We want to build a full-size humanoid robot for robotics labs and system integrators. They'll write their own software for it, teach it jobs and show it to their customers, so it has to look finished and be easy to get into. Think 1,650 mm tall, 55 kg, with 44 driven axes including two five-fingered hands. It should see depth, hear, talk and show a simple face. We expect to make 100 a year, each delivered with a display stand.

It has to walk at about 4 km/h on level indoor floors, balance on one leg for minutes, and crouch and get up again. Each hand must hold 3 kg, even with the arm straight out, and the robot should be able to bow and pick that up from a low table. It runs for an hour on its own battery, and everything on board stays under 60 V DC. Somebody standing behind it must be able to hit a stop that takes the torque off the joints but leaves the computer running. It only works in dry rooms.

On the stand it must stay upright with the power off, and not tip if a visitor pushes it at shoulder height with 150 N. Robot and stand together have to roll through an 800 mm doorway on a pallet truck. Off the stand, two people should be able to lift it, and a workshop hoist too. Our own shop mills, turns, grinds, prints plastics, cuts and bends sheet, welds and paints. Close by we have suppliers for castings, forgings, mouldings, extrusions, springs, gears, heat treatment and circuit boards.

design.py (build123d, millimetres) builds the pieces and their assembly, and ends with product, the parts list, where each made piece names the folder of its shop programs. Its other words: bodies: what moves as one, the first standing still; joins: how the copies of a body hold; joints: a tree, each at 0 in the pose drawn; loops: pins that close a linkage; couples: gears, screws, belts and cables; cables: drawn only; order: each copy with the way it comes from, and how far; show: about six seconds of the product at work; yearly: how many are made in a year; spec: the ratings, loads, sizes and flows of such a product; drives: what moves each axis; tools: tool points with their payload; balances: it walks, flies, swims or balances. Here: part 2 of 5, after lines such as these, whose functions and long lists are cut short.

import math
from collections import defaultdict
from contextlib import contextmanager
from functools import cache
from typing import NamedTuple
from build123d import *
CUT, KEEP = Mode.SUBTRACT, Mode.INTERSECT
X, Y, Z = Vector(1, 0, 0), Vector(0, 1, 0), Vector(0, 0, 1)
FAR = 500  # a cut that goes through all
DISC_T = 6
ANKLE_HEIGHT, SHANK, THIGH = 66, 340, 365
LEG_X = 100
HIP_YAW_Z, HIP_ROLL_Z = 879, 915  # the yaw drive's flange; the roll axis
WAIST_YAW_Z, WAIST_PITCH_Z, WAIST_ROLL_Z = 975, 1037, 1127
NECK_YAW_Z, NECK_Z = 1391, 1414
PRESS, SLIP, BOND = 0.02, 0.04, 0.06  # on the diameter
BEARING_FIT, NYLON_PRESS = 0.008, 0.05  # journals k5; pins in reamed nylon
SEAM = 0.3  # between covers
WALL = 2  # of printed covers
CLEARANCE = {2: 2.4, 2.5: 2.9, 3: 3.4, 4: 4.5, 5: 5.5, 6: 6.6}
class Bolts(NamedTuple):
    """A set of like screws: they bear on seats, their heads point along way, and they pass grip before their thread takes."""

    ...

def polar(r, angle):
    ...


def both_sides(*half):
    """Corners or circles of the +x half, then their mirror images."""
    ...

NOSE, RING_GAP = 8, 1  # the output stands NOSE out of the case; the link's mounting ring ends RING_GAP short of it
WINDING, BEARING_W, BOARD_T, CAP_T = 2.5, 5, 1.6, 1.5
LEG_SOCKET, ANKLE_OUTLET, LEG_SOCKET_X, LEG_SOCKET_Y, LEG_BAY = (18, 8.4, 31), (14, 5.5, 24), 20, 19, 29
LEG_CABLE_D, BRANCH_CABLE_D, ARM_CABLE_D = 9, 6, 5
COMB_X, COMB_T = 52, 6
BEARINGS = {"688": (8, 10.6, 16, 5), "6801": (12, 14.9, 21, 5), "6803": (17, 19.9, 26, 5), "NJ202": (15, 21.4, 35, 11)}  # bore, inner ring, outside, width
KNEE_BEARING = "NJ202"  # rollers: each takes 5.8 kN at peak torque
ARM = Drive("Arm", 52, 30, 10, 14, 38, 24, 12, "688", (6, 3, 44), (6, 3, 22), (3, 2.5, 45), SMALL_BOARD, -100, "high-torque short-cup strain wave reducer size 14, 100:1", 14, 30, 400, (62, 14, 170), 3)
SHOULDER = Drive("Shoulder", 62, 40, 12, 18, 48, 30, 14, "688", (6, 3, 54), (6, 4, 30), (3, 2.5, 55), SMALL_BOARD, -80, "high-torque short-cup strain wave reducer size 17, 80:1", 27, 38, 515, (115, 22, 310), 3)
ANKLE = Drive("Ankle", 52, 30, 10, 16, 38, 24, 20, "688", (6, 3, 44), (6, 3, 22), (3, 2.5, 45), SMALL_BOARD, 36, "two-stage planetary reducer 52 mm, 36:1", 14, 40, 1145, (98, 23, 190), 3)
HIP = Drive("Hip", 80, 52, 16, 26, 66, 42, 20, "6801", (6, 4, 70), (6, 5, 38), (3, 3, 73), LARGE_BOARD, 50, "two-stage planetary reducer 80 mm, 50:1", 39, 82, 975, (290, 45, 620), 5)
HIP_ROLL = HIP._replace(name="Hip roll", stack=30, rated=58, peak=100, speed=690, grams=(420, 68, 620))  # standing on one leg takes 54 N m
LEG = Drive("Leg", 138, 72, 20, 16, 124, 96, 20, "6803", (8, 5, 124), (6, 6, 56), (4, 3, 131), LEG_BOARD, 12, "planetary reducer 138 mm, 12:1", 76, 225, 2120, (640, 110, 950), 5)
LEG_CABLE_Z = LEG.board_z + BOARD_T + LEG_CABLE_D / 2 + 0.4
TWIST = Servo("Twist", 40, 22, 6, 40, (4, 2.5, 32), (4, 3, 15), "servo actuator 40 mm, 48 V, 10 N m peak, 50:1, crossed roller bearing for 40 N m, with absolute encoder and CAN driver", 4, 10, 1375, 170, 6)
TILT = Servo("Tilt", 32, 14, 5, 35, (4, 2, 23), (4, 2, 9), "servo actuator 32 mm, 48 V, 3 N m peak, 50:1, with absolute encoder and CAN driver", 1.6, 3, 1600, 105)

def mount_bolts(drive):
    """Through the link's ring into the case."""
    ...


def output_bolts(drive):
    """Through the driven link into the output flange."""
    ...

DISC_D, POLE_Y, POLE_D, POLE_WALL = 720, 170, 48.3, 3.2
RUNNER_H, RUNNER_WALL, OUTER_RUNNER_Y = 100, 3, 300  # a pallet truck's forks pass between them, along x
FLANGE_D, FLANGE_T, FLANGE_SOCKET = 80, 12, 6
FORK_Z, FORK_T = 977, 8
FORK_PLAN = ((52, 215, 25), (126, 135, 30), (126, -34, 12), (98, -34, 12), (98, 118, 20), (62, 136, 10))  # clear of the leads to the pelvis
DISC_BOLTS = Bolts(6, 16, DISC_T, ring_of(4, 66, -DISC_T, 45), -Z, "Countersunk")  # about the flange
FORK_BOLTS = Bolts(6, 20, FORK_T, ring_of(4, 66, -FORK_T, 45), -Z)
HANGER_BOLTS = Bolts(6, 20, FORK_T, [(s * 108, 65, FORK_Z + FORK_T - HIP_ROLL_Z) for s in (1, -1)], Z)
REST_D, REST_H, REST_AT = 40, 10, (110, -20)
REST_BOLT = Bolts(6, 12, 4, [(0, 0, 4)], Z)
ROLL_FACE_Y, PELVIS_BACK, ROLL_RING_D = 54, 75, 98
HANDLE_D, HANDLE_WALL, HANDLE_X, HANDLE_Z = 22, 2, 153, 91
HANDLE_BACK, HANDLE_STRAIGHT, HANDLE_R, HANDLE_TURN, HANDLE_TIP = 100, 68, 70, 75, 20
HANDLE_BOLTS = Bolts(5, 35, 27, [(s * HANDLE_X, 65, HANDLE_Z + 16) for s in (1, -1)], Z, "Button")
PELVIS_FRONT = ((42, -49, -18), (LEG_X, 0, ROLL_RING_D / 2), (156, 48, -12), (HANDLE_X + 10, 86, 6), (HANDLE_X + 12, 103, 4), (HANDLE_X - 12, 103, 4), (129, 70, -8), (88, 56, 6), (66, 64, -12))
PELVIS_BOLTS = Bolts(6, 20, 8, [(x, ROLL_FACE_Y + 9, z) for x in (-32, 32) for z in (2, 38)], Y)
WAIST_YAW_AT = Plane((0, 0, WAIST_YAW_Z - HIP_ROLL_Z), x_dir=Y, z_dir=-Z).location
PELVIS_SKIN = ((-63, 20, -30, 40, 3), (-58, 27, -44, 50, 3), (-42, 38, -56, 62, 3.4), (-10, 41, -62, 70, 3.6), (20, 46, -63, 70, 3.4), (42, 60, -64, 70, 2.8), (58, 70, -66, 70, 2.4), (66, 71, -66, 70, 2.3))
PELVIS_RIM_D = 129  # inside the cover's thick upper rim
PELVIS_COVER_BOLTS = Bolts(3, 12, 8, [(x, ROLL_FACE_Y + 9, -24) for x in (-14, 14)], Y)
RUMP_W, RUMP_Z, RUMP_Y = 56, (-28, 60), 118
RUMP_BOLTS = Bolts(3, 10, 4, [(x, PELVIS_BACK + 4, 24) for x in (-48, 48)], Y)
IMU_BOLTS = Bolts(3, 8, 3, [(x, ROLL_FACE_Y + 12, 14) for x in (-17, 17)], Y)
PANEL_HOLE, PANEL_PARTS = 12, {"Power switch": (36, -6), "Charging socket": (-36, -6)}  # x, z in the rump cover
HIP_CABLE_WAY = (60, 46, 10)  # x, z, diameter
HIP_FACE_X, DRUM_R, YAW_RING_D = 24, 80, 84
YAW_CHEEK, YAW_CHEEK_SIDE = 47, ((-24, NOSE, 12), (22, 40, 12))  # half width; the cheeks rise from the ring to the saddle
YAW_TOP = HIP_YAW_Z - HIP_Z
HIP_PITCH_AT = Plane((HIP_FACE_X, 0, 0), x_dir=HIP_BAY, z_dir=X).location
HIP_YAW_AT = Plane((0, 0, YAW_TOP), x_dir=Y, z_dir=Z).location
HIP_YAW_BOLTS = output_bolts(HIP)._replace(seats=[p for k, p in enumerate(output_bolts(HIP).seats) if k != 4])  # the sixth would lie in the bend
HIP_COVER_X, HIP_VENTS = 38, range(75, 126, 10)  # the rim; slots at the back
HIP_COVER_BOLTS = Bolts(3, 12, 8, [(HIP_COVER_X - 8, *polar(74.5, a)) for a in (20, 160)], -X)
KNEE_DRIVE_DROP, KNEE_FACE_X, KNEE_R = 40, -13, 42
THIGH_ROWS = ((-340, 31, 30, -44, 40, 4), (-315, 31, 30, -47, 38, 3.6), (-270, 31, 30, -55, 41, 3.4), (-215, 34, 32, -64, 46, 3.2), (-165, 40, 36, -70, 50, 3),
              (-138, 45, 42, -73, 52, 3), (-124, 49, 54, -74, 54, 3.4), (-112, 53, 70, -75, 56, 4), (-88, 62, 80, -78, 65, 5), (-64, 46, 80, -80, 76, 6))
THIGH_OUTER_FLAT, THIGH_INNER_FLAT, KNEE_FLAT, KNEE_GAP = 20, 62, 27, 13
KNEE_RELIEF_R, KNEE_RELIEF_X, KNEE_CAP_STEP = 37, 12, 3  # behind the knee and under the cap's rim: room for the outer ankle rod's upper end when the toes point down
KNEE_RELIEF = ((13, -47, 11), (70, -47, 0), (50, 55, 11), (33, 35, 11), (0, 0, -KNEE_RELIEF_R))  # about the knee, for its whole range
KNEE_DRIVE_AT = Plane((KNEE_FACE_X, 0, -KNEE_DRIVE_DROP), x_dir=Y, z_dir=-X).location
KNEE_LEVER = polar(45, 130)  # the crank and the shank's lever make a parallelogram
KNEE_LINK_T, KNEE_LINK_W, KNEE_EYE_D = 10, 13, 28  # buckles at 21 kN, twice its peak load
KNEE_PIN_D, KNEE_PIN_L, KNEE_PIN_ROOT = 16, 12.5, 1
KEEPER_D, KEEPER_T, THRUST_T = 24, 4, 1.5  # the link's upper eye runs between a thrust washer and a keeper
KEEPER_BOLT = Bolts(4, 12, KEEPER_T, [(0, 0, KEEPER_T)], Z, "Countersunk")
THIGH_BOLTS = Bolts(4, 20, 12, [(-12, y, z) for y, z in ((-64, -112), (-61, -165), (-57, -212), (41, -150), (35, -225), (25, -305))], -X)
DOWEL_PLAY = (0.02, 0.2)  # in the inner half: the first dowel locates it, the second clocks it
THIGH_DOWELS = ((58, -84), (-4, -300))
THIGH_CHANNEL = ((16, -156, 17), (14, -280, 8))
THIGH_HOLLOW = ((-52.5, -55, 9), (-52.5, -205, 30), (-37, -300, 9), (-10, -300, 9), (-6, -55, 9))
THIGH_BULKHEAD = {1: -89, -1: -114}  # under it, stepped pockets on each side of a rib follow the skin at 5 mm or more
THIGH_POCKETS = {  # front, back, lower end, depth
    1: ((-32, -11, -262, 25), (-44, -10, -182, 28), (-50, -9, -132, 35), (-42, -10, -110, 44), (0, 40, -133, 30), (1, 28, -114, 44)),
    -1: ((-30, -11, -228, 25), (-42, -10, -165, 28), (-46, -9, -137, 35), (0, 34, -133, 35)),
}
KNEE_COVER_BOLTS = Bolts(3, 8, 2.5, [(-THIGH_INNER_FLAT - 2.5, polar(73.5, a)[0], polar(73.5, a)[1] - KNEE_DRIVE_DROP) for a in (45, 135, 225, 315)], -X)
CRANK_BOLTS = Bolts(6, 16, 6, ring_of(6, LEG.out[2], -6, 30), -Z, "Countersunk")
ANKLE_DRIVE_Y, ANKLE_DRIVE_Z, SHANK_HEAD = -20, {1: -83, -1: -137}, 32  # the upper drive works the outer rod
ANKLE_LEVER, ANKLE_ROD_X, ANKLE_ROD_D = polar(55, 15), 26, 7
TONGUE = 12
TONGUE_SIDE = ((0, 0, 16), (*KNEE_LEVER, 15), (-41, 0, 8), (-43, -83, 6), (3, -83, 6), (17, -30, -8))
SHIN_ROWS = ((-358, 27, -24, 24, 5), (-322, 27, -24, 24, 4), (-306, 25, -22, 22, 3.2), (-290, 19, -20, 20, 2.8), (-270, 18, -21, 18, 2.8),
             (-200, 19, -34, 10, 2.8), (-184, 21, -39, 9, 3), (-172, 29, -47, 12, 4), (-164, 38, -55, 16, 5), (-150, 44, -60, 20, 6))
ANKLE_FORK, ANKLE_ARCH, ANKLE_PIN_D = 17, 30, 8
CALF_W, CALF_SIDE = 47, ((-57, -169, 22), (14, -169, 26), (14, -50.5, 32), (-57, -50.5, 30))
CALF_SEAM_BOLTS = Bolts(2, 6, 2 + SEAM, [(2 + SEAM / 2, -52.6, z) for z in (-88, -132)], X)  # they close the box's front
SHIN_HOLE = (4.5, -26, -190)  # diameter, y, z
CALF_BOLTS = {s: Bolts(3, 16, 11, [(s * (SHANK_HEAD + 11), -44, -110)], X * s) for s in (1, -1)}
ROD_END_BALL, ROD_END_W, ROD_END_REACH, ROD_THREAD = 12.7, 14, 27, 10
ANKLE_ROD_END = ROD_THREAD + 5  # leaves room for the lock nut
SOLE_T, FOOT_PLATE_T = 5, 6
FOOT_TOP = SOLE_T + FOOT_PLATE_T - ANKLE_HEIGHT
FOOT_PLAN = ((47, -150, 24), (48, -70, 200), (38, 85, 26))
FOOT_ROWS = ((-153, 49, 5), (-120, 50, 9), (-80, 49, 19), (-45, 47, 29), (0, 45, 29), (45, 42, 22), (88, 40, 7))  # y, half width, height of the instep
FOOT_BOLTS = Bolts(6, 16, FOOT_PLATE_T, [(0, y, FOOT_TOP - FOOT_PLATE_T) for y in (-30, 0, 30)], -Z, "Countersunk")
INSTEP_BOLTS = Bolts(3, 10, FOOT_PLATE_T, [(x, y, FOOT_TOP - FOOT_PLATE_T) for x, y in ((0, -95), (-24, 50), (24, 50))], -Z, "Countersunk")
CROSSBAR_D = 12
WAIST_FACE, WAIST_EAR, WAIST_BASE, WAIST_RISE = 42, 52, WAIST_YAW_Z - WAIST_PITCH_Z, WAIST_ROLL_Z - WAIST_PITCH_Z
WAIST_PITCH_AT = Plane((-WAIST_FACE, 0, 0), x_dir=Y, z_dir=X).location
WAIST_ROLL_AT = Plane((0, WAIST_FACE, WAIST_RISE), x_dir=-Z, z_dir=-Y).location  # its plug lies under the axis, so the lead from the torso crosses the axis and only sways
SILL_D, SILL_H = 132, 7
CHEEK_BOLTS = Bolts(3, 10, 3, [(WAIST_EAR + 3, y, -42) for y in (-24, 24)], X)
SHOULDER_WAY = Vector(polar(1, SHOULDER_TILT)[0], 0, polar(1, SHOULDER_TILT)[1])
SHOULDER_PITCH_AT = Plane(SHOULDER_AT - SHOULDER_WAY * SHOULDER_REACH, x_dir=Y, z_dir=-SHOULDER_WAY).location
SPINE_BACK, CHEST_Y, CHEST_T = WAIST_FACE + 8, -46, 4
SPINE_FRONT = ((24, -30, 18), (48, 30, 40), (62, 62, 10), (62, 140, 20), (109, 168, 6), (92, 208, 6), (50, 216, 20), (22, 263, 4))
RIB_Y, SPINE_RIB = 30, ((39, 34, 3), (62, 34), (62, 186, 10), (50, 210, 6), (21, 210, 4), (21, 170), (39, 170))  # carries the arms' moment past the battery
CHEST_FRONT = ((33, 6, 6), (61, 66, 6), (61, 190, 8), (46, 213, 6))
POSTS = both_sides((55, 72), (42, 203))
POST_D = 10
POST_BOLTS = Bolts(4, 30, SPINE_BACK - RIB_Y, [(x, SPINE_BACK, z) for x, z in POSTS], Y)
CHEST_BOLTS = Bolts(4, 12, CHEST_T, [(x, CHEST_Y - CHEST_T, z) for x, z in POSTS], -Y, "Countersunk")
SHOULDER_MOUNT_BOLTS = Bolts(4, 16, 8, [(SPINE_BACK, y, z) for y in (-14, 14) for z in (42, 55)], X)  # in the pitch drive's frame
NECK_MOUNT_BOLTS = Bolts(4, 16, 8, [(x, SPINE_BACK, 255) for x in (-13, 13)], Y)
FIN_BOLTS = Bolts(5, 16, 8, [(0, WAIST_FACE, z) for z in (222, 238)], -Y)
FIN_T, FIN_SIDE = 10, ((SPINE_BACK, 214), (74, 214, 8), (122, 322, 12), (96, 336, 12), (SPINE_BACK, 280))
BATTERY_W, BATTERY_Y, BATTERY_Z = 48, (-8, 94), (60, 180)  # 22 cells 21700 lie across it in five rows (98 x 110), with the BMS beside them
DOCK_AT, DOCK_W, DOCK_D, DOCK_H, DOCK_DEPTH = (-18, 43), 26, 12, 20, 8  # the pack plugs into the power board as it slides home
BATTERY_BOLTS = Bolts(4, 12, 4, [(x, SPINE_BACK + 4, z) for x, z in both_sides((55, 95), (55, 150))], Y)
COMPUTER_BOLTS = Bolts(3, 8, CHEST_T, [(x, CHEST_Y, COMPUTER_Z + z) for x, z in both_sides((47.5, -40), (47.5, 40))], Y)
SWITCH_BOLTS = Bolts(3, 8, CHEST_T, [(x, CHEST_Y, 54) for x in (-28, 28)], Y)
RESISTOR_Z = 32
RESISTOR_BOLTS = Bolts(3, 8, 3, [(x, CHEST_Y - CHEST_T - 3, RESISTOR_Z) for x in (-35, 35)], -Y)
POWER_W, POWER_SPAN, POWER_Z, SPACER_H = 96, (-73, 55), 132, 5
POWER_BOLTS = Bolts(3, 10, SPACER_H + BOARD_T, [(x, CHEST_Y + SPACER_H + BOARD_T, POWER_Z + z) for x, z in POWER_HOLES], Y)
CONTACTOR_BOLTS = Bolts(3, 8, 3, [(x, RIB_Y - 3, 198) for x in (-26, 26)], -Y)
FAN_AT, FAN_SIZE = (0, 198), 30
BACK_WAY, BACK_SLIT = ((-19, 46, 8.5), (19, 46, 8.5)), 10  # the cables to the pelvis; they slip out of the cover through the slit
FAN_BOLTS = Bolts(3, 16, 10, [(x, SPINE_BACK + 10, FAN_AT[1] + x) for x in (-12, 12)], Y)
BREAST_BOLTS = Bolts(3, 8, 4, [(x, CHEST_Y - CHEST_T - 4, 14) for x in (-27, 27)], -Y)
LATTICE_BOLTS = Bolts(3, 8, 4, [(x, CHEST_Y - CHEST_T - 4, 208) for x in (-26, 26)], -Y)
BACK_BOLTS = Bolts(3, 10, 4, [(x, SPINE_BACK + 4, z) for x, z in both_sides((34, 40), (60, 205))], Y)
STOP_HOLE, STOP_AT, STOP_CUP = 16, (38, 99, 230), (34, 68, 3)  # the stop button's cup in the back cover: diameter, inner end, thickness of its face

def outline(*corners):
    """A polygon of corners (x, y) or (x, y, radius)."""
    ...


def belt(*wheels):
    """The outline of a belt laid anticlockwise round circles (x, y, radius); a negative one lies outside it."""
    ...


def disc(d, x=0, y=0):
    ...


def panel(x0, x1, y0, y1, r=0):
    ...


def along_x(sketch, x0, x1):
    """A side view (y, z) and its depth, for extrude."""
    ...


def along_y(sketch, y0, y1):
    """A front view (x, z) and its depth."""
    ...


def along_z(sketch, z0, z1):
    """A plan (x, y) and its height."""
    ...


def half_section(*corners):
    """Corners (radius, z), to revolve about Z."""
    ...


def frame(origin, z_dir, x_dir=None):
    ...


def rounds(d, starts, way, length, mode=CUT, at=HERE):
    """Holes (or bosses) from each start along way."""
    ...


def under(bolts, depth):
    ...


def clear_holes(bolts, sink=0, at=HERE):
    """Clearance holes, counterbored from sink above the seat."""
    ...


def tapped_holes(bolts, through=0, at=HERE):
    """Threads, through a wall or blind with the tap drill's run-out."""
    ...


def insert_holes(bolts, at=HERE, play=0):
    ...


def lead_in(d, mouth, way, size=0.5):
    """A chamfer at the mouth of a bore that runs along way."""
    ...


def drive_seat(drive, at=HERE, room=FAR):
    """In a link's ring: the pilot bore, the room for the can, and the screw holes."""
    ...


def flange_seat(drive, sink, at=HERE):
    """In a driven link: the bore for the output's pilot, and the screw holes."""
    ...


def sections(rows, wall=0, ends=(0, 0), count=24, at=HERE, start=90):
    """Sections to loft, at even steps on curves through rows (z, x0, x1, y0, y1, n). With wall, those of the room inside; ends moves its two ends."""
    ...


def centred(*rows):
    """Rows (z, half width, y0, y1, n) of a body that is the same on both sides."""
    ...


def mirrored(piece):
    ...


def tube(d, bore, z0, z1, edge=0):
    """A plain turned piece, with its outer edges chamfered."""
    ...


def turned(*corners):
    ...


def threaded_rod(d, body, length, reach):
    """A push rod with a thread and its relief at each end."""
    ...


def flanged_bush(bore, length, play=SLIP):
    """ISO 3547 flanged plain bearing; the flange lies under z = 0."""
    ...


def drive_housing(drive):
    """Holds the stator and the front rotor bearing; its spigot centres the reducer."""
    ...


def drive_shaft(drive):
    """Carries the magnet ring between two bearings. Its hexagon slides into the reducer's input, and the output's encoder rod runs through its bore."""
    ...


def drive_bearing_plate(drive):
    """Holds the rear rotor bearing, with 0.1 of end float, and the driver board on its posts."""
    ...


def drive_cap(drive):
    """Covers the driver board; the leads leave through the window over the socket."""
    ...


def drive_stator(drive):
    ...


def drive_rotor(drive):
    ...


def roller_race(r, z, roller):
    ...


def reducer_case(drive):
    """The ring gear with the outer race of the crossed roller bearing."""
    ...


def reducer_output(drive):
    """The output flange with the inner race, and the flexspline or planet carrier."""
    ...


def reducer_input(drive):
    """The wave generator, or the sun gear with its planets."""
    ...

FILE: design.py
def make_cable_comb():
    """Closes a leg drive's bay. The cables are pressed into it from above, so that their loops don't pull on the plugs"""
    middle = LEG_CABLE_Z - LEG.board_z - BOARD_T + 0.6
    with BuildPart() as comb:
        extrude(panel(-LEG_BAY, LEG_BAY, 0, LEG_SOCKET[1]), COMB_T)
        for x, d in ((-LEG_SOCKET_Y, LEG_CABLE_D), (0, BRANCH_CABLE_D), (LEG_SOCKET_Y, LEG_CABLE_D)):
            extrude(disc(d - 0.6, x, middle) + panel(x - 0.36 * d, x + 0.36 * d, middle, FAR), COMB_T, mode=CUT)
    return comb.part


def servo_case(servo):
    r, bore, nose, collar = servo.d / 2, servo.boss / 2 + 0.03, servo.nose, (servo.collar - SLIP) / 2
    front = (*reversed(roller_race(bore, nose + 1, 2.5)), (bore, nose - 2), (collar - 0.3, nose - 2), (collar, nose - 1.7), (collar, nose)) if servo.pilot else ((bore, nose),)
    with BuildPart() as case:
        revolve(half_section(*front, (r, nose), (r, servo.length - 1), (r - 1, servo.length), (0, servo.length), (0, nose + 8), (bore, nose + 8)), Axis.Z)
        tapped_holes(mount_bolts(servo))
        for y in (-3.5, 3.5):  # sunk sockets, in and out
            extrude(*along_z(panel(-10, -2, y - 2.5, y + 2.5), servo.length - 4, servo.length), mode=CUT)
    return case.part


def servo_output(servo):
    r, pilot, end = servo.boss / 2, (servo.pilot - SLIP) / 2, servo.nose + 8
    front = ((0, -2), (pilot - 0.3, -2), (pilot, -1.7), (pilot, 0), (r, 0), *roller_race(r, servo.nose + 1, 2.5)) if servo.pilot else ((0, 0), (r, 0))
    with BuildPart() as output:
        revolve(half_section(*front, (r, end), (0, end)), Axis.Z)
        tapped_holes(output_bolts(servo))
    return output.part


def cradle(drive, ring, reach, width, top, start):
    """In the drive's frame: its ring, and a saddle beside the can from x = start to its foot at x = reach."""
    extrude(*along_z(belt((0, 0, ring / 2), (reach - 2, 2 - width / 2, 2), (reach - 2, width / 2 - 2, 2)), RING_GAP, top))
    extrude(*along_y(panel(-FAR, start, NOSE, top), -FAR, FAR), mode=CUT)
    drive_seat(drive)


def make_ankle_drive_housing():
    return drive_housing(ANKLE)


def make_ankle_drive_rotor():
    return drive_rotor(ANKLE)


def make_ankle_drive_shaft():
    return drive_shaft(ANKLE)


def make_ankle_drive_stator():
    return drive_stator(ANKLE)


def make_ankle_reducer_case():
    return reducer_case(ANKLE)


def make_ankle_reducer_input():
    return reducer_input(ANKLE)


def make_ankle_reducer_output():
    return reducer_output(ANKLE)


def make_arm_drive_bearing_plate():
    return drive_bearing_plate(ARM)


def make_arm_drive_cap():
    return drive_cap(ARM)


def make_arm_drive_housing():
    return drive_housing(ARM)


def make_arm_drive_rotor():
    return drive_rotor(ARM)


def make_arm_drive_shaft():
    return drive_shaft(ARM)


def make_arm_drive_stator():
    return drive_stator(ARM)


def make_arm_reducer_case():
    return reducer_case(ARM)


def make_arm_reducer_input():
    return reducer_input(ARM)


def make_arm_reducer_output():
    return reducer_output(ARM)


def make_hip_drive_bearing_plate():
    return drive_bearing_plate(HIP)


def make_hip_drive_cap():
    return drive_cap(HIP)


def make_hip_drive_housing():
    return drive_housing(HIP)


def make_hip_drive_rotor():
    return drive_rotor(HIP)


def make_hip_drive_shaft():
    return drive_shaft(HIP)


def make_hip_drive_stator():
    return drive_stator(HIP)


def make_hip_reducer_case():
    return reducer_case(HIP)


def make_hip_reducer_input():
    return reducer_input(HIP)


def make_hip_reducer_output():
    return reducer_output(HIP)


def make_hip_roll_drive_housing():
    return drive_housing(HIP_ROLL)


def make_hip_roll_drive_rotor():
    return drive_rotor(HIP_ROLL)


def make_hip_roll_drive_shaft():
    return drive_shaft(HIP_ROLL)


def make_hip_roll_drive_stator():
    return drive_stator(HIP_ROLL)


def make_leg_drive_bearing_plate():
    return drive_bearing_plate(LEG)


def make_leg_drive_cap():
    return drive_cap(LEG)


def make_leg_drive_housing():
    return drive_housing(LEG)


def make_leg_drive_rotor():
    return drive_rotor(LEG)


def make_leg_drive_shaft():
    return drive_shaft(LEG)


def make_leg_drive_stator():
    return drive_stator(LEG)


def make_leg_reducer_case():
    return reducer_case(LEG)


def make_leg_reducer_input():
    return reducer_input(LEG)


def make_leg_reducer_output():
    return reducer_output(LEG)


def make_shoulder_drive_bearing_plate():
    return drive_bearing_plate(SHOULDER)


def make_shoulder_drive_cap():
    return drive_cap(SHOULDER)


def make_shoulder_drive_housing():
    return drive_housing(SHOULDER)


def make_shoulder_drive_rotor():
    return drive_rotor(SHOULDER)


def make_shoulder_drive_shaft():
    return drive_shaft(SHOULDER)


def make_shoulder_drive_stator():
    return drive_stator(SHOULDER)


def make_shoulder_reducer_case():
    return reducer_case(SHOULDER)


def make_shoulder_reducer_input():
    return reducer_input(SHOULDER)


def make_shoulder_reducer_output():
    return reducer_output(SHOULDER)


def make_tilt_servo_case():
    return servo_case(TILT)


def make_tilt_servo_output():
    return servo_output(TILT)


def make_twist_servo_case():
    return servo_case(TWIST)


def make_twist_servo_output():
    return servo_output(TWIST)


# ======== Stand


def make_stand_disc():
    with BuildPart() as plate:
        extrude(disc(DISC_D), DISC_T)
        clear_holes(DISC_BOLTS, at=Pos(0, POLE_Y, DISC_T))
    return plate.part


def stand_runner(width, length):
    """Steel box section, sawn square; its top is z = 0"""
    w, t = width / 2, RUNNER_WALL
    with BuildPart() as runner:
        extrude(*along_x(panel(-w, w, -RUNNER_H, 0, 2 * t), -length / 2, length / 2))
        extrude(*along_x(panel(t - w, w - t, t - RUNNER_H, -t, t), -FAR, FAR), mode=CUT)
    return runner.part


def make_middle_runner():
    return stand_runner(100, 712)


def make_outer_runner():
    return stand_runner(40, 328)


def make_stand_flange():
    r, socket, bore = FLANGE_D / 2, POLE_D / 2 + 0.1, POLE_D / 2 - 4
    with BuildPart() as flange:
        revolve(half_section((bore, 0), (r, 0), (r, FLANGE_T - 1), (r - 1, FLANGE_T), (socket, FLANGE_T), (socket, FLANGE_T - FLANGE_SOCKET), (bore, FLANGE_T - FLANGE_SOCKET)), Axis.Z)
        tapped_holes(DISC_BOLTS, through=FLANGE_T)
    return flange.part


def make_stand_pole():
    return tube(POLE_D, POLE_D - 2 * POLE_WALL, 0, FORK_Z - DISC_T - 2 * (FLANGE_T - FLANGE_SOCKET))


def make_stand_fork():
    with BuildPart() as fork:
        extrude(outline(*both_sides(*FORK_PLAN)), FORK_T)
        clear_holes(FORK_BOLTS, at=frame((0, POLE_Y, 0), -Z, X))
        clear_holes(HANGER_BOLTS, at=Pos(0, 0, HIP_ROLL_Z - FORK_Z))
        for side in (1, -1):
            tapped_holes(REST_BOLT, FORK_T, Pos(side * REST_AT[0], REST_AT[1], FORK_T))
    return fork.part


def make_handle_rest():
    r, seat = REST_D / 2, REST_BOLT.grip
    return turned((3.5, 0), (r - 3, 0), (r, 3), (r, REST_H, 3), (5.5, REST_H), (5.5, seat), (3.5, seat))


# ======== Pelvis


def hip_roll_at(side):
    return frame((side * LEG_X, ROLL_FACE_Y, 0), Y, X * -side)


def make_pelvis_plate():
    """Carries both hip roll drives, and the handles on two horns. The cables lie in open notches."""
    front, (x, z, d) = ROLL_FACE_Y + RING_GAP, HIP_CABLE_WAY
    with BuildPart() as plate:
        extrude(*along_y(belt(*both_sides(*PELVIS_FRONT)), front, PELVIS_BACK))
        extrude(*along_y(panel(-42, 42, -FAR, 46, 7), front + 8, PELVIS_BACK), mode=CUT)
        for side in (1, -1):
            drive_seat(HIP, hip_roll_at(side))
            rounds(HANDLE_D + 0.2, [(side * HANDLE_X, front, HANDLE_Z)], Y, FAR)
            extrude(*along_y(belt((side * x, z, d / 2), (side * x, z + 20, d / 2)), 0, FAR), mode=CUT)
        extrude(*along_y(belt((0, -24, d / 2), (0, -FAR, d / 2)), 0, FAR), mode=CUT)
        clear_holes(PELVIS_BOLTS)
        clear_holes(PELVIS_COVER_BOLTS)
        clear_holes(HANDLE_BOLTS._replace(grip=16))
        tapped_holes(HANDLE_BOLTS._replace(grip=16))
        tapped_holes(HANGER_BOLTS)
        tapped_holes(RUMP_BOLTS)
        tapped_holes(IMU_BOLTS, through=8)
    return plate.part


def make_pelvis_bracket():
    """Holds the waist yaw drive in front of the pelvis plate"""
    with BuildPart() as bracket:
        cradle(HIP, YAW_RING_D - 1, ROLL_FACE_Y + RING_GAP, YAW_RING_D - 1, 66, 14)
        tapped_holes(PELVIS_BOLTS, at=WAIST_YAW_AT.inverse())
    return bracket.part


def make_pelvis_cover():
    back, rows = ROLL_FACE_Y + RING_GAP, centred(*PELVIS_SKIN)
    with BuildPart() as room:
        loft(sections(rows, WALL, (WALL, 1)))
        extrude(*along_z(disc(FAR) - disc(PELVIS_RIM_D), 45, FAR), mode=CUT)
    with BuildPart() as cover:
        loft(sections(rows))
        add(room.part, mode=CUT)
        extrude(*along_x(panel(back, FAR, -FAR, FAR), -FAR, FAR), mode=CUT)
        extrude(*along_x(panel(8, FAR, -22, FAR), -FAR, FAR), mode=CUT)
        extrude(*along_x(panel(-41, FAR, -34, 55, 8), -FAR, FAR), mode=CUT)  # the yaw drives swing in here as the hips roll
        extrude(*along_y(outline(*both_sides((20, -54), (29, -44), (29, -24), (22, -17))), back - 7, back))
        insert_holes(PELVIS_COVER_BOLTS)
        extrude(*along_y(belt((0, -21, 9), (0, 0, 9)), back - 8, back), mode=CUT)
    return cover.part


def make_rump_cover():
    """Covers the inertial unit and carries the power switch and the charging socket."""
    low, high = RUMP_Z
    with BuildPart() as cover:
        extrude(*along_y(panel(-RUMP_W, RUMP_W, low, high, 16), PELVIS_BACK, RUMP_Y))
        fillet(cover.faces().sort_by(Axis.Y)[-1].edges(), 6)
        extrude(*along_y(panel(WALL - RUMP_W, RUMP_W - WALL, low + WALL, high - WALL, 16 - WALL), PELVIS_BACK, RUMP_Y - WALL - 1), mode=CUT)
        rounds(10, under(RUMP_BOLTS, RUMP_BOLTS.grip), Y, RUMP_Y - 2 - PELVIS_BACK, Mode.ADD)
        clear_holes(RUMP_BOLTS, FAR)
        extrude(*along_y(belt((-4, 38, 7), (26, 38, 7)), PELVIS_BACK + 20, FAR), mode=CUT)  # cable way
        rounds(PANEL_HOLE + 0.3, [(x, RUMP_Y, z) for x, z in PANEL_PARTS.values()], -Y, 2 * WALL)
    return cover.part


def make_power_switch():
    r = PANEL_HOLE / 2
    return turned((0, -20), (r - 1, -20), (r - 1, -12), (r, -12), (r, 0), (r + 1, 0), (r + 1, 1.5), (4, 1.5), (4, 3), (0, 3))


def make_charging_socket():
    r = PANEL_HOLE / 2
    return turned((0, -16), (r - 2, -16), (r - 2, -12), (r, -12), (r, 0), (r + 1.5, 0), (r + 1.5, 1.5), (r - 0.2, 1.5), (r - 0.2, 6), (4.5, 6), (4.5, -4), (0, -4))


def make_panel_nut():
    return tube(16, PANEL_HOLE, -3, 0, 0.5)


def make_hip_cable_sleeve():
    return tube(HIP_CABLE_WAY[2], 7.5, 0, PELVIS_BACK - ROLL_FACE_Y - RING_GAP)


def make_stop_button():
    return turned((0, -28), (STOP_HOLE / 2, -28), (STOP_HOLE / 2, 0), (11, 0), (11, 22), (7, 22), (7, 30), (16, 30), (16, 42, 6), (0, 42))


def make_stop_button_nut():
    return tube(22, STOP_HOLE, -4, 0, 0.5)


def make_inertial_unit():
    face = ROLL_FACE_Y + 9
    with BuildPart() as unit:
        extrude(*along_y(panel(-22, 22, 2, 26, 3), face, face + IMU_BOLTS.grip))
        extrude(*along_y(panel(-12, 12, 2, 26, 2), face, face + 12))
        clear_holes(IMU_BOLTS)
    return unit.part


def handle_tip():
    """The handle's front end, from its back end."""
    way = Vector(polar(1, -90 - HANDLE_TURN))
    return frame(Vector(-HANDLE_R, -HANDLE_STRAIGHT) + Vector(polar(HANDLE_R, -HANDLE_TURN)) + way * HANDLE_TIP, way, Z)


def make_handle():
    tip = handle_tip()
    with BuildPart() as handle:
        with BuildLine():
            straight = Line((0, 0), (0, -HANDLE_STRAIGHT))
            bend = JernArc(straight @ 1, straight % 1, HANDLE_R, -HANDLE_TURN)
            Line(bend @ 1, tip.position)
        with BuildSketch(Plane.XZ):
            Circle(HANDLE_D / 2)
            Circle(HANDLE_D / 2 - HANDLE_WALL, mode=CUT)
        sweep()
        rounds(CLEARANCE[HANDLE_BOLTS.d], [(0, HANDLE_BOLTS.seats[0][1] - HANDLE_BACK, -HANDLE_D)], Z, FAR)
    return handle.part


def make_handle_plug():
    r, stem = HANDLE_D / 2, HANDLE_D / 2 - HANDLE_WALL - 0.1
    return turned((0, -10), (stem - 1, -10), (stem, -9), (stem, 0), (r, 0), (r, 10, 9), (0, 10))


# ======== Hip


def make_hip_roll_bracket():
    """Sits on the roll drive's flange and holds the yaw drive; two cheeks carry the leg's pitch moment from the ring to the saddle."""
    axis, r, (toe, heel) = HIP_ROLL_Z - HIP_YAW_Z, YAW_RING_D / 2, YAW_CHEEK_SIDE
    plan = belt((0, 0, r), (6, 30 - YAW_CHEEK, 30), (ROLL_FACE_Y - 2, 2 - r, 2), (ROLL_FACE_Y - 2, r - 2, 2), (6, YAW_CHEEK - 30, 30))
    with BuildPart() as bracket:
        extrude(*along_z(plan, RING_GAP, axis + 28))
        extrude(*along_y(outline((-FAR, NOSE), toe, heel, (heel[0], FAR), (-FAR, FAR)), -FAR, FAR), mode=CUT)
        extrude(*along_x(belt((-YAW_CHEEK - 1, 0, 0), (YAW_CHEEK + 1, 0, 0), (YAW_CHEEK + 1, 34, 0), (0, axis, 27), (-YAW_CHEEK - 1, 34, 0)), -FAR, FAR), mode=KEEP)
        drive_seat(HIP)
        flange_seat(HIP, 20, frame((ROLL_FACE_Y, 0, axis), X, Y))
    return bracket.part


def make_hip_yaw_bracket():
    """Curves from the yaw drive's flange out and down to the ring of the pitch drive."""
    r, ring, low = YAW_RING_D / 2, HIP_FACE_X + RING_GAP, YAW_TOP - 11
    with BuildPart() as bracket:
        extrude(*along_x(belt(*both_sides((0, 0, DRUM_R), (r + 12, 76, -12), (r, YAW_TOP, 0))), -r, 52))
        extrude(*along_y(outline((-FAR, low), (ring, low, 10), (ring, -FAR), (-FAR, -FAR)), -FAR, FAR), mode=CUT)
        extrude(*along_y(outline((r + 1, FAR), (r + 1, 88, 12), (60, 76), (60, FAR)), -FAR, FAR), mode=CUT)
        extrude(*along_z(outline((0, r), (-r, r, r - 0.5), (-r, -r, r - 0.5), (0, -r), (0, -FAR), (-FAR, 0), (0, FAR)), low - 1, FAR), mode=CUT)
        revolve(half_section((62, 71), (ROLL_FACE_Y, 86, 12), (ROLL_FACE_Y, FAR), (FAR, FAR), (FAR, 71)), Axis.Z, mode=CUT)  # swings clear of the pelvis plate
        extrude(*along_x(disc(2 * DRUM_R + 1) + panel(-FAR, FAR, -FAR, 74), HIP_COVER_X, FAR), mode=CUT)
        drive_seat(LEG, HIP_PITCH_AT)
        rounds(HIP.pilot, [(0, 0, low)], Z, FAR)
        clear_holes(HIP_YAW_BOLTS, 10, HIP_YAW_AT)
        clear_holes(HIP_COVER_BOLTS, 5)
        for angle in range(90, 271, 18):
            rounds(3.5, [(*polar(r + 1, angle), YAW_TOP - 5)], -Vector(polar(1, angle)), 5)
    return bracket.part


def bay_window(z, rise=0):
    """In a dome, before its drive's bay: the plugs pass through it. With a rise it runs out through a sloping roof."""
    half, r = LEG_SOCKET_Y + 6.2, 5.2
    return panel(-half, half, z - r, z + r + rise, 5)


def make_hip_cover():
    """The drum over the pitch drive, along z from its rim."""
    top = HIP_FACE_X + LEG.length + 8 - HIP_COVER_X
    r, room = DRUM_R, DRUM_R - WALL
    at = frame((HIP_COVER_X, 0, 0), X, -Z).inverse()
    with BuildPart() as cover:
        revolve(half_section((room, 0), (r, 0), (r, top - 7, 14), (50, top, 60), (0, top), (0, top - WALL), (50, top - WALL, 60), (room, top - 8.2, 12)), Axis.Z)
        rounds(9, under(HIP_COVER_BOLTS, HIP_COVER_BOLTS.grip), X, 14, Mode.ADD, at)
        insert_holes(HIP_COVER_BOLTS, at)
        extrude(at * HIP_PITCH_AT * (Plane.YZ.offset(60) * bay_window(LEG_CABLE_Z, 10)), FAR, mode=CUT)
        for angle in HIP_VENTS:
            extrude(Rot(0, 0, angle) * (Plane.YZ.offset(60) * belt((0, 18, 2), (0, 34, 2))), FAR, mode=CUT)
    return cover.part


def make_mirrored_hip_cover():
    return mirrored(make_hip_cover())


# ======== Thigh


def thigh_half(side):
    """The sculpted blank of the outer (1) or inner (-1) half, with what both have in common."""
    rows = [(z, outer if side > 0 else inner, y0, y1, min(n, 3) if side > 0 and -200 < z < -70 else n) for z, outer, inner, y0, y1, n in THIGH_ROWS]
    knee = [(-THIGH - polar(KNEE_R, a)[0], rows[0][1], -polar(KNEE_R, a)[1], polar(KNEE_R, a)[1], 4) for a in (12, 30, 50, 70, 90)]
    drum = [(polar(DRUM_R, a)[0] - KNEE_DRIVE_DROP, 34 if side > 0 else 80, -polar(DRUM_R, a)[1], polar(DRUM_R, a)[1], 6) for a in (90, 76, 62, 48, 34, 20, 8)]
    loft(sections(centred(*knee, *rows, *drum), count=48, start=90 + 90 * side))
    extrude(*along_x(panel(-FAR, FAR, -FAR, FAR), 0, -side * FAR), mode=CUT)
    extrude(*along_x(belt(*THIGH_CHANNEL), side * 5, side * FAR), mode=CUT)
    extrude(*along_x(belt((0, -THIGH, KNEE_R + 0.5), (0, -FAR, 2 * KNEE_R)), side * KNEE_FLAT, side * FAR), mode=CUT)
    # The rooms of the crank, the link and the shank's tongue
    extrude(*along_x(disc(134 if side > 0 else 138, 0, -KNEE_DRIVE_DROP), 0, 12 if side > 0 else KNEE_FACE_X - RING_GAP), mode=CUT)
    extrude(*along_x(outline(*THIGH_HOLLOW), 0, side * 12), mode=CUT)
    extrude(*along_x(outline(*((y, min(z, THIGH_BULKHEAD[side]), r) for y, z, r in THIGH_HOLLOW)), 0, side * 22), mode=CUT)
    for y0, y1, z, depth in THIGH_POCKETS[side]:
        extrude(*along_x(panel(y0, y1, z, THIGH_BULKHEAD[side], 9), 0, side * depth), mode=CUT)
    extrude(*along_x(outline((-FAR, -340), (-15, -340), (-15, -170, 5), (-52.5, -170, 5), (-52.5, -222), (-FAR, -222)), 0, side * 6), mode=CUT)
    extrude(*along_x(outline((-FAR, 56 - THIGH), (-12, 56 - THIGH, 12), (22, 22 - THIGH, 12), (FAR, 200 - THIGH), (0, -2 * FAR)), 0, side * KNEE_GAP), mode=CUT)
    rounds(BEARINGS[KNEE_BEARING][2], [(0, 0, -THIGH)], X * side, KNEE_GAP + BEARINGS[KNEE_BEARING][3])
    lead_in(BEARINGS[KNEE_BEARING][2], (side * KNEE_GAP, 0, -THIGH), X * side)
    rounds(28, [(0, 0, -THIGH)], X * side, FAR)
    for (y, z), play in zip(THIGH_DOWELS, DOWEL_PLAY):
        rounds(4 if side > 0 else 4 + play, [(0, y, z)], X * side, 8)
    lead_in(4 if side > 0 else 4 + DOWEL_PLAY[0], (0, *THIGH_DOWELS[0]), X * side)


@cache
def make_left_outer_thigh():
    with BuildPart() as thigh:
        thigh_half(1)
        extrude(*along_x(belt((0, 0, DRUM_R + 2), (FAR, 0, 0), (0, FAR, 0), (-FAR, -30, 0)), THIGH_OUTER_FLAT, FAR), mode=CUT)
        rounds(LEG.boss - 2, [(THIGH_OUTER_FLAT, 0, 0)], X, HIP_FACE_X - THIGH_OUTER_FLAT, Mode.ADD)
        extrude(*along_x(disc(70), 0, 12), mode=CUT)
        extrude(*along_x(belt(*((y, z - THIGH, r) for y, z, r in KNEE_RELIEF)), KNEE_RELIEF_X, FAR), mode=CUT)
        flange_seat(LEG, 17, HIP_PITCH_AT)
        tapped_holes(THIGH_BOLTS)
    return thigh.part


@cache
def make_left_inner_thigh():
    with BuildPart() as thigh:
        thigh_half(-1)
        extrude(*along_x(panel(-FAR, FAR, -FAR, FAR), -THIGH_INNER_FLAT, -FAR), mode=CUT)
        drive_seat(LEG, KNEE_DRIVE_AT)
        clear_holes(THIGH_BOLTS, FAR)
        tapped_holes(KNEE_COVER_BOLTS)
    return thigh.part


def make_right_outer_thigh():
    return mirrored(make_left_outer_thigh())


def make_right_inner_thigh():
    return mirrored(make_left_inner_thigh())


def make_knee_drive_cover():
    """The dome on the inner side of the thigh, along z from its rim."""
    cables = LEG_CABLE_Z - KNEE_FACE_X - THIGH_INNER_FLAT
    top = cables + LEG_CABLE_D / 2 + WALL
    with BuildPart() as cover:
        revolve(half_section((70, 0), (77.5, 0), (76, 13, 5), (66, top, 8), (0, top), (0, top - WALL), (64.5, top - WALL), (70, top - 7.5)), Axis.Z)
        clear_holes(KNEE_COVER_BOLTS, FAR, frame((-THIGH_INNER_FLAT, 0, -KNEE_DRIVE_DROP), -X, Y).inverse())
        extrude(*along_x(bay_window(cables), COMB_X + COMB_T, FAR), mode=CUT)
    return cover.part


def make_knee_cap():
    skirt = ((KNEE_RELIEF_R - WALL, 6), (KNEE_RELIEF_R - WALL, 0), (KNEE_RELIEF_R, 0), (KNEE_RELIEF_R, KNEE_CAP_STEP))
    return turned((12, -2.5), (13.9, -2.5), (13.9, 10), (30, 10), *skirt, (KNEE_R - 1.5, KNEE_CAP_STEP), (KNEE_R - 2, 5, 4), (31, 12, 3),
                  (18, 12), (17, 11.2), (8, 11.2), (7, 12), (0, 12), (0, 9.5), (12, 9.5))

def knee_crank(hand, stock=0):
    """In the knee drive's frame, in one piece with its pin, which the link loads with up to 10 kN"""
    pin, face = (KNEE_LEVER[0], -hand * KNEE_LEVER[1]), -CRANK_BOLTS.grip
    with BuildPart() as crank:
        extrude(*along_z(belt((0, 0, LEG.boss / 2 + 1), (*pin, KNEE_EYE_D / 2)), face, 0))
        extrude(*along_z(disc(KNEE_PIN_D + 2 * stock, *pin), face - KNEE_PIN_L, face))
        if stock:
            for out, up in ((1, 0.4), (0.4, 1)):  # two steps, from which the root's radius is ground
                extrude(*along_z(disc(KNEE_PIN_D + 2 * out * KNEE_PIN_ROOT, *pin), face - up * KNEE_PIN_ROOT, face))
        else:
            tip, root = crank.edges().filter_by(lambda e: e.geom_type == GeomType.CIRCLE and abs(e.radius - KNEE_PIN_D / 2) < 0.01).sort_by(Axis.Z)
            fillet(root, KNEE_PIN_ROOT)
            chamfer(tip, 0.3)
        rounds(LEG.pilot, [(0, 0, 0)], -Z, FAR)
        clear_holes(CRANK_BOLTS)
        tapped_holes(KEEPER_BOLT, at=frame((*pin, face - KNEE_PIN_L), -Z))
    return crank.part


def make_left_knee_crank():
    return knee_crank(1)


def make_right_knee_crank():
    return knee_crank(-1)


def make_knee_link():
    length, r, w = THIGH - KNEE_DRIVE_DROP, KNEE_EYE_D / 2, KNEE_LINK_W / 2
    with BuildPart() as link:
        extrude(belt((0, 0, r), (w + 12, 21, -12), (w + 12, length - 21, -12), (0, length, r), (-w - 12, length - 21, -12), (-w - 12, 21, -12)), KNEE_LINK_T / 2, both=True)
        rounds(KNEE_PIN_D + 2, [(0, y, -KNEE_LINK_T) for y in (0, length)], Z, FAR)
    return link.part


def make_link_bush():
    return tube(KNEE_PIN_D + 2, KNEE_PIN_D + SLIP, -KNEE_LINK_T / 2, KNEE_LINK_T / 2, 0.3)


def make_link_thrust_washer():
    return tube(KEEPER_D + 2, KNEE_PIN_D + 2 * KNEE_PIN_ROOT, 0, THRUST_T)


def make_link_keeper():
    with BuildPart() as keeper:
        extrude(disc(KEEPER_D), KEEPER_T)
        chamfer(keeper.edges().filter_by(GeomType.CIRCLE), 0.3)
        clear_holes(KEEPER_BOLT)
    return keeper.part


def make_knee_axle():
    """Pressed into the shank, with a journal at each end."""
    bore, _, _, width = BEARINGS[KNEE_BEARING]
    journal, seat, reach = (bore + BEARING_FIT) / 2, bore / 2 + PRESS, KNEE_GAP + width
    half = ((seat, KNEE_GAP - 2), (journal, KNEE_GAP - 1), (journal, reach - 0.8), (journal - 0.8, reach), (0, reach))
    return turned(*((r, -z) for r, z in reversed(half)), *half)


# ======== Shank and foot


def ankle_drive_at(way, level):
    return frame((way * (SHANK_HEAD + RING_GAP), ANKLE_DRIVE_Y, ANKLE_DRIVE_Z[level]), X * -way, Y)


@cache
def make_left_shank():
    y, high, low = ANKLE_DRIVE_Y, ANKLE_DRIVE_Z[1], ANKLE_DRIVE_Z[-1]
    with BuildPart() as shank:
        loft(sections(centred(*SHIN_ROWS), count=36))
        extrude(*along_x(belt((0, -SHANK, 15), (30, -300, 0), (30, -230, 0), (y + 29 + 20, -172, -20), (y + 29, low, 0), (y - 29, low, 0), (y - 29, -260, 0)), -SHANK_HEAD, SHANK_HEAD), mode=KEEP)
        extrude(*along_x(belt((y - 29, -152, 0), (y + 29, -152, 0), (y, high, 29)), -SHANK_HEAD, SHANK_HEAD))
        extrude(*along_x(belt(*TONGUE_SIDE), -TONGUE, TONGUE))
        extrude(*along_x(disc(20), -KNEE_GAP, KNEE_GAP))
        extrude(*along_y(belt(*((0, z, KNEE_LINK_T / 2 + 0.5) for z in (16.5, FAR))), -FAR, FAR), mode=CUT)
        extrude(*along_y(panel(-ANKLE_FORK, ANKLE_FORK, -FAR, ANKLE_ARCH - SHANK, 12), -FAR, FAR), mode=CUT)
        for way in (1, -1):
            drive_seat(ANKLE, ankle_drive_at(way, way))
            tapped_holes(CALF_BOLTS[way])
        for d, centre in ((BEARINGS[KNEE_BEARING][0], (0, 0)), (KNEE_PIN_D - PRESS, KNEE_LEVER), (ANKLE_PIN_D + 2, (0, -SHANK)), (SHIN_HOLE[0], SHIN_HOLE[1:])):
            extrude(*along_x(disc(d, *centre), -FAR, FAR), mode=CUT)
    return shank.part


def make_right_shank():
    return mirrored(make_left_shank())


@cache
def calf_cover():
    """The +x half of the box over the ankle drives, on either leg."""
    with BuildPart() as cover:
        extrude(*along_x(outline(*CALF_SIDE), SEAM / 2, CALF_W))
        fillet(cover.faces().sort_by(Axis.X)[-1].edges(), 6)
        room = [(y - math.copysign(2, y), z + math.copysign(2, -110 - z), r - 2) for y, z, r in CALF_SIDE]
        extrude(*along_x(outline(*room), 0, CALF_W - 3.5), mode=CUT)
        rounds(9, under(CALF_BOLTS[1], CALF_BOLTS[1].grip), X, CALF_W - SHANK_HEAD - 1, Mode.ADD)
        clear_holes(CALF_BOLTS[1], FAR)
        rounds(6.6, under(CALF_SEAM_BOLTS, 2), X, CALF_W - 3, Mode.ADD)
        rounds(4.4, under(CALF_SEAM_BOLTS, -4), X, FAR)
        extrude(*along_x(panel(-FAR, FAR, -83, 0), 0, TONGUE + 0.5), mode=CUT)
        extrude(*along_x(panel(ANKLE_DRIVE_Y - 29.5, ANKLE_DRIVE_Y + 29.5, -FAR, -140), 0, SHANK_HEAD + 0.5), mode=CUT)
        extrude(*along_x(panel(-8, FAR, -FAR, 0), 0, CALF_W - 5), mode=CUT)
    return cover.part


def make_left_calf_cover():
    half = calf_cover()
    with BuildPart() as cover:
        add(half)
        clear_holes(CALF_SEAM_BOLTS)
        rounds(4.4, CALF_SEAM_BOLTS.seats, X, 4)
    return cover.part


def make_right_calf_cover():
    half = calf_cover()
    with BuildPart() as cover:
        mirror(half, Plane.YZ)
        insert_holes(CALF_SEAM_BOLTS)
    return cover.part


def ankle_crank(hand):
    """In the ankle drive's frame."""
    pin = (ANKLE_LEVER[0], -hand * ANKLE_LEVER[1])
    with BuildPart() as crank:
        extrude(*along_z(belt((0, 0, 16), (*pin, 7)), -7, 0))
        flange_seat(ANKLE, 4)
        rounds(5, [(*pin, 0)], -Z, FAR)
    return crank.part


def make_left_ankle_crank():
    return ankle_crank(1)


def make_right_ankle_crank():
    return ankle_crank(-1)


def make_rod_end_eye():
    """Female rod end M5, with the head and reach of ISO 12240-4 and a wide ball: the bolt lies along z, the rod along x."""
    with BuildPart() as eye:
        Cylinder(9, 5)
        rounds(5, [(7, 0, 0)], X, 6, Mode.ADD)
        rounds(9, [(12, 0, 0)], X, ROD_END_REACH - 12, Mode.ADD)
        Sphere(ROD_END_BALL / 2 + 0.01, mode=CUT)
        rounds(5, [(ROD_END_REACH, 0, 0)], -X, ROD_THREAD + 2)
    return eye.part


def make_rod_end_ball():
    with BuildPart() as ball:
        Sphere(ROD_END_BALL / 2)
        Cylinder(3.7, ROD_END_W)
        Hole(2.55)
    return ball.part


def ankle_rod_length(level):
    return round(math.hypot(ANKLE_DRIVE_Y, SHANK + ANKLE_DRIVE_Z[level])) - 2 * (ROD_END_REACH - ROD_THREAD)


def ankle_rod(level):
    return threaded_rod(5, ANKLE_ROD_D, ankle_rod_length(level), ANKLE_ROD_END)


def make_long_ankle_rod():
    return ankle_rod(1)


def make_short_ankle_rod():
    return ankle_rod(-1)


def make_ankle_cross():
    reach = ANKLE_FORK - 1.05
    with BuildPart() as cross:
        extrude(outline(*both_sides((8, -reach), (reach, -8), (reach, 8), (8, reach))), 8, both=True)
        for way in (X, Y):
            rounds(ANKLE_PIN_D - PRESS, [way * -reach], way, FAR)
    return cross.part


def make_ankle_bush():
    return flanged_bush(ANKLE_PIN_D, 8)


def make_foot_bracket():
    """Two lugs for the roll pins, and the tail that carries the rods' crossbar."""
    a, b, (y, z) = ANKLE_FORK, ANKLE_FORK + 9, ANKLE_LEVER
    with BuildPart() as bracket:
        extrude(*along_x(outline((-42, FOOT_TOP), (42, FOOT_TOP), (42, -18, 20), (y + 13, z + 1, 9), (y - 1, z + 13, 9), (b + 6, 11, 7), (a, 11), (a, -24, 6.5), (-a, -24, 6.5),
                                 (-a, 12), (-b, 12), (-b, -24, 6.5), (-42, -26)), -12, 12))
        extrude(*along_y(outline((12, 0), (12, 12, 11.5), (-12, 12, 11.5), (-12, 0), (-20, 20), (20, 20)), -FAR, 0), mode=CUT)
        extrude(*along_y(disc(ANKLE_PIN_D + 2), -FAR, FAR), mode=CUT)
        extrude(*along_x(disc(CROSSBAR_D, y, z), -FAR, FAR), mode=CUT)
        tapped_holes(FOOT_BOLTS)
    return bracket.part


def crossbar_bolts(way):
    return Bolts(5, 25, ROD_END_W, [(0, 0, way * (ANKLE_ROD_X + ROD_END_W / 2))], Z * way)


def make_ankle_crossbar():
    r, end = (CROSSBAR_D + 2 * PRESS) / 2, ANKLE_ROD_X - ROD_END_W / 2
    with BuildPart() as bar:
        revolve(half_section((0, -end), (4, -end), (r, -13), (r, 13), (4, end), (0, end)), Axis.Z)
        for way in (1, -1):
            tapped_holes(crossbar_bolts(way))
    return bar.part


def make_foot_plate():
    with BuildPart() as plate:
        extrude(*along_z(outline(*both_sides(*FOOT_PLAN)), FOOT_TOP - FOOT_PLATE_T, FOOT_TOP))
        clear_holes(FOOT_BOLTS)
        clear_holes(INSTEP_BOLTS)
    return plate.part


def make_foot_sole():
    with BuildPart() as sole:
        extrude(outline(*both_sides(*FOOT_PLAN)), SOLE_T)
    return sole.part


def make_foot_cover():
    rows, lying = [(y, -w, w, -h, h + 8, 4.5) for y, w, h in FOOT_ROWS], frame((0, 0, FOOT_TOP), Y, X)
    with BuildPart() as room:
        loft(sections(rows[1:-1], 2.5, count=10, at=lying))
        extrude(*along_z(outline(*both_sides(*((x - WALL, y, r) for x, y, r in FOOT_PLAN))), FOOT_TOP, 0), mode=KEEP)
    with BuildPart() as cover:
        loft(sections(rows, count=14, at=lying))
        add(room.part, mode=CUT)
        extrude(*along_z(outline(*both_sides(*FOOT_PLAN)), FOOT_TOP, 0), mode=KEEP)
        for side in (1, -1):
            extrude(*along_x(outline((-70, FOOT_TOP + 4), (55, FOOT_TOP + 4), (20, -23, 30), (-38, -21, 30)), side * 36, side * 40))
        rounds(10, under(INSTEP_BOLTS, FOOT_PLATE_T), Z, 13, Mode.ADD)
        extrude(*along_z(panel(-12.5, 12.5, -42.5, 42.5), FOOT_TOP, 0), mode=CUT)
        insert_holes(INSTEP_BOLTS)
    return cover.part


# ======== Waist


def make_waist_yoke():
    with BuildPart() as yoke:
        extrude(*along_x(belt((-35, WAIST_BASE, 0), (35, WAIST_BASE, 0), (0, 0, 30)), -WAIST_EAR, WAIST_EAR))
        extrude(*along_y(panel(-WAIST_FACE, WAIST_FACE, WAIST_BASE + 11, FAR, 6.5), -FAR, FAR), mode=CUT)
        flange_seat(HIP, 6, frame((0, 0, WAIST_BASE), -Z, Y))
        flange_seat(HIP, 5, WAIST_PITCH_AT)
        rounds(40, [(WAIST_FACE, 0, 0)], X, FAR)
        for turn in (0, 180):
            tapped_holes(CHEEK_BOLTS, 12, Rot(0, 0, turn))
    return yoke.part


def make_waist_cheek():
    """Covers one ear of the yoke; the two cheeks' sills make a ring over the pelvis."""
    with BuildPart() as cheek:
        extrude(*along_x(belt((-47, WAIST_BASE + 7, 0), (47, WAIST_BASE + 7, 0), (0, 0, 41)), WAIST_FACE + 0.5, WAIST_EAR + 4))
        fillet(cheek.faces().sort_by(Axis.X)[-1].edges().sort_by(Axis.Z)[1:], 5)
        revolve(outline((WAIST_EAR, 0), (71, 0), (71, 19, 10), (WAIST_EAR, 35)), Axis.X)
        loft(sections(((WAIST_BASE + 7, 44, 67, -42, 42, 2.6), (-46, 44, 62, -39, 39, 2.6), (-22, 44, 58, -30, 30, 2.6)), count=5))
        extrude(*along_z(disc(SILL_D) & panel(SEAM / 2, FAR, -FAR, FAR), WAIST_BASE + 7, WAIST_BASE + 7 + SILL_H))
        extrude(*along_x(belt((-35.4, WAIST_BASE, 0), (35.4, WAIST_BASE, 0), (0, 0, 30.4)), 0, WAIST_EAR), mode=CUT)
        revolve(outline((WAIST_EAR, 0), (68, 0), (68, 17, 7), (WAIST_EAR, 27)), Axis.X, mode=CUT)
        clear_holes(CHEEK_BOLTS, FAR)
    return cheek.part


def make_waist_link():
    """Two crossed rings on one saddle: the pitch drive below, the roll drive above."""
    r, inside = WAIST_FACE - RING_GAP, WAIST_FACE - NOSE
    with BuildPart() as link:
        extrude(*along_x(belt((0, 0, r), (r, WAIST_RISE - 20, 0), (-20, WAIST_RISE - 20, 0)), -r, -inside))
        extrude(*along_y(belt((0, WAIST_RISE, r), (-r, 20, 0), (20, 20, 0)), inside, r))
        extrude(*along_z(panel(-r, 20, -20, r), 20, WAIST_RISE - 20))
        drive_seat(HIP, WAIST_PITCH_AT)
        drive_seat(HIP, WAIST_ROLL_AT)
    return link.part


# ======== Torso frame


def shoulder_pitch_at(side):
    m = flip(side)
    return frame(m(SHOULDER_PITCH_AT.position), m(-SHOULDER_WAY), Y)


def make_spine_plate():
    """From the waist roll flange to the shoulders and the neck, with a window for the battery"""
    thickness = SPINE_BACK - WAIST_FACE
    with BuildPart() as plate:
        front = outline(*both_sides(*SPINE_FRONT))
        extrude(*along_y(front, WAIST_FACE, SPINE_BACK))
        for side in (1, -1):
            extrude(*along_y(outline(*((side * x, *rest) for x, *rest in SPINE_RIB)), RIB_Y, WAIST_FACE))
        extrude(*along_y(front, 0, FAR), mode=KEEP)
        extrude(*along_y(panel(-BATTERY_W - 0.5, BATTERY_W + 0.5, BATTERY_Z[0] - 0.5, BATTERY_Z[1] + 0.5, 8.5), 0, FAR), mode=CUT)
        extrude(*along_y(belt(*BACK_WAY), 0, FAR), mode=CUT)
        extrude(*along_y(disc(FAN_SIZE - 4, *FAN_AT), 0, FAR), mode=CUT)
        flange_seat(HIP, 3, Pos(0, 0, -WAIST_RISE) * WAIST_ROLL_AT)
        for side in (1, -1):
            clear_holes(SHOULDER_MOUNT_BOLTS, at=shoulder_pitch_at(side))
        for bolts in (POST_BOLTS, NECK_MOUNT_BOLTS, FIN_BOLTS):
            clear_holes(bolts)
        for bolts, through in ((BATTERY_BOLTS, 0), (CONTACTOR_BOLTS, 0), (FAN_BOLTS, thickness), (BACK_BOLTS, thickness)):
            tapped_holes(bolts, through)
    return plate.part


def make_shoulder_mount():
    """Holds a shoulder pitch drive on the spine plate"""
    with BuildPart() as mount:
        cradle(SHOULDER, SHOULDER.d + 2, WAIST_FACE, 40, SHOULDER.length, 18)
        extrude(*along_y(outline((33, -FAR), (FAR, 0), (WAIST_FACE + 3, 42), (33, 14, 30)), -FAR, FAR), mode=CUT)
        tapped_holes(SHOULDER_MOUNT_BOLTS)
    return mount.part


def make_neck_mount():
    top = NECK_YAW_Z - WAIST_ROLL_Z
    with BuildPart() as mount:
        extrude(*along_z(belt((0, 0, 21), (21, WAIST_FACE, 0), (-21, WAIST_FACE, 0)), top - TWIST.nose, top - RING_GAP))
        extrude(*along_z(panel(-21, 21, 27, WAIST_FACE), top - 16, top - TWIST.nose))
        drive_seat(TWIST, frame((0, 0, top), -Z, Y), room=0)
        tapped_holes(NECK_MOUNT_BOLTS)
    return mount.part


def make_hoist_fin():
    with BuildPart() as fin:
        extrude(*along_x(outline(*FIN_SIDE), -FIN_T / 2, FIN_T / 2))
        extrude(*along_x(belt((101, 315, 7), (88, 296, 7)), -FAR, FAR), mode=CUT)
        tapped_holes(FIN_BOLTS)
    return fin.part


def make_torso_post():
    at = frame((POSTS[0][0], CHEST_Y, POSTS[0][1]), Y).inverse()
    with BuildPart() as post:
        extrude(disc(POST_D), RIB_Y - CHEST_Y)
        chamfer(post.edges().filter_by(GeomType.CIRCLE), 0.5)
        for bolts in (POST_BOLTS, CHEST_BOLTS):
            tapped_holes(bolts._replace(seats=bolts.seats[:1]), at=at)
    return post.part


def make_chest_plate():
    with BuildPart() as plate:
        extrude(*along_y(outline(*both_sides(*CHEST_FRONT)), CHEST_Y - CHEST_T, CHEST_Y))
        extrude(*along_y(panel(-29, 29, 92, 200, 10), -FAR, 0), mode=CUT)
        for bolts in (CHEST_BOLTS, COMPUTER_BOLTS, SWITCH_BOLTS):
            clear_holes(bolts)
        for bolts in (POWER_BOLTS, BREAST_BOLTS, LATTICE_BOLTS, RESISTOR_BOLTS):
            tapped_holes(bolts, CHEST_T)
    return plate.part


def dock_outline(less=0):
    return panel(less - DOCK_W / 2, DOCK_W / 2 - less, less - DOCK_D / 2, DOCK_D / 2 - less, 3.5 - less)


def make_battery():
    with BuildPart() as pack:
        extrude(*along_y(panel(-BATTERY_W, BATTERY_W, *BATTERY_Z, 8), *BATTERY_Y))
        extrude(*along_y(panel(-61, 61, 86, 158, 5), SPINE_BACK, SPINE_BACK + BATTERY_BOLTS.grip))
        extrude(*along_y(Pos(-DOCK_AT[0], POWER_Z + DOCK_AT[1]) * dock_outline(2), CHEST_Y + SPACER_H + BOARD_T + DOCK_H - DOCK_DEPTH, BATTERY_Y[0]))
        with Locations(*((x, BATTERY_Y[1] - 16, sum(BATTERY_Z) / 2) for x in (-BATTERY_W, BATTERY_W))):
            Box(4, 16, 50, mode=CUT)  # finger grips
        clear_holes(BATTERY_BOLTS)
    return pack.part


def make_battery_dock():
    with BuildPart() as dock:
        extrude(dock_outline(), DOCK_H)
        extrude(*along_z(dock_outline(1.8), DOCK_H - DOCK_DEPTH - 1, DOCK_H), mode=CUT)
        chamfer(dock.faces().sort_by(Axis.Z)[-1].inner_wires()[0].edges(), 1)
    return dock.part


def make_brake_resistor():
    """Takes what the drives return, and passes its heat to the chest plate."""
    face = CHEST_Y - CHEST_T
    with BuildPart() as resistor:
        extrude(*along_y(panel(-39, 39, RESISTOR_Z - 6, RESISTOR_Z + 6, 2), face - RESISTOR_BOLTS.grip, face))
        extrude(*along_y(panel(-31, 31, RESISTOR_Z - 11, RESISTOR_Z + 11, 1), face - 10, face))
        clear_holes(RESISTOR_BOLTS)
    return resistor.part
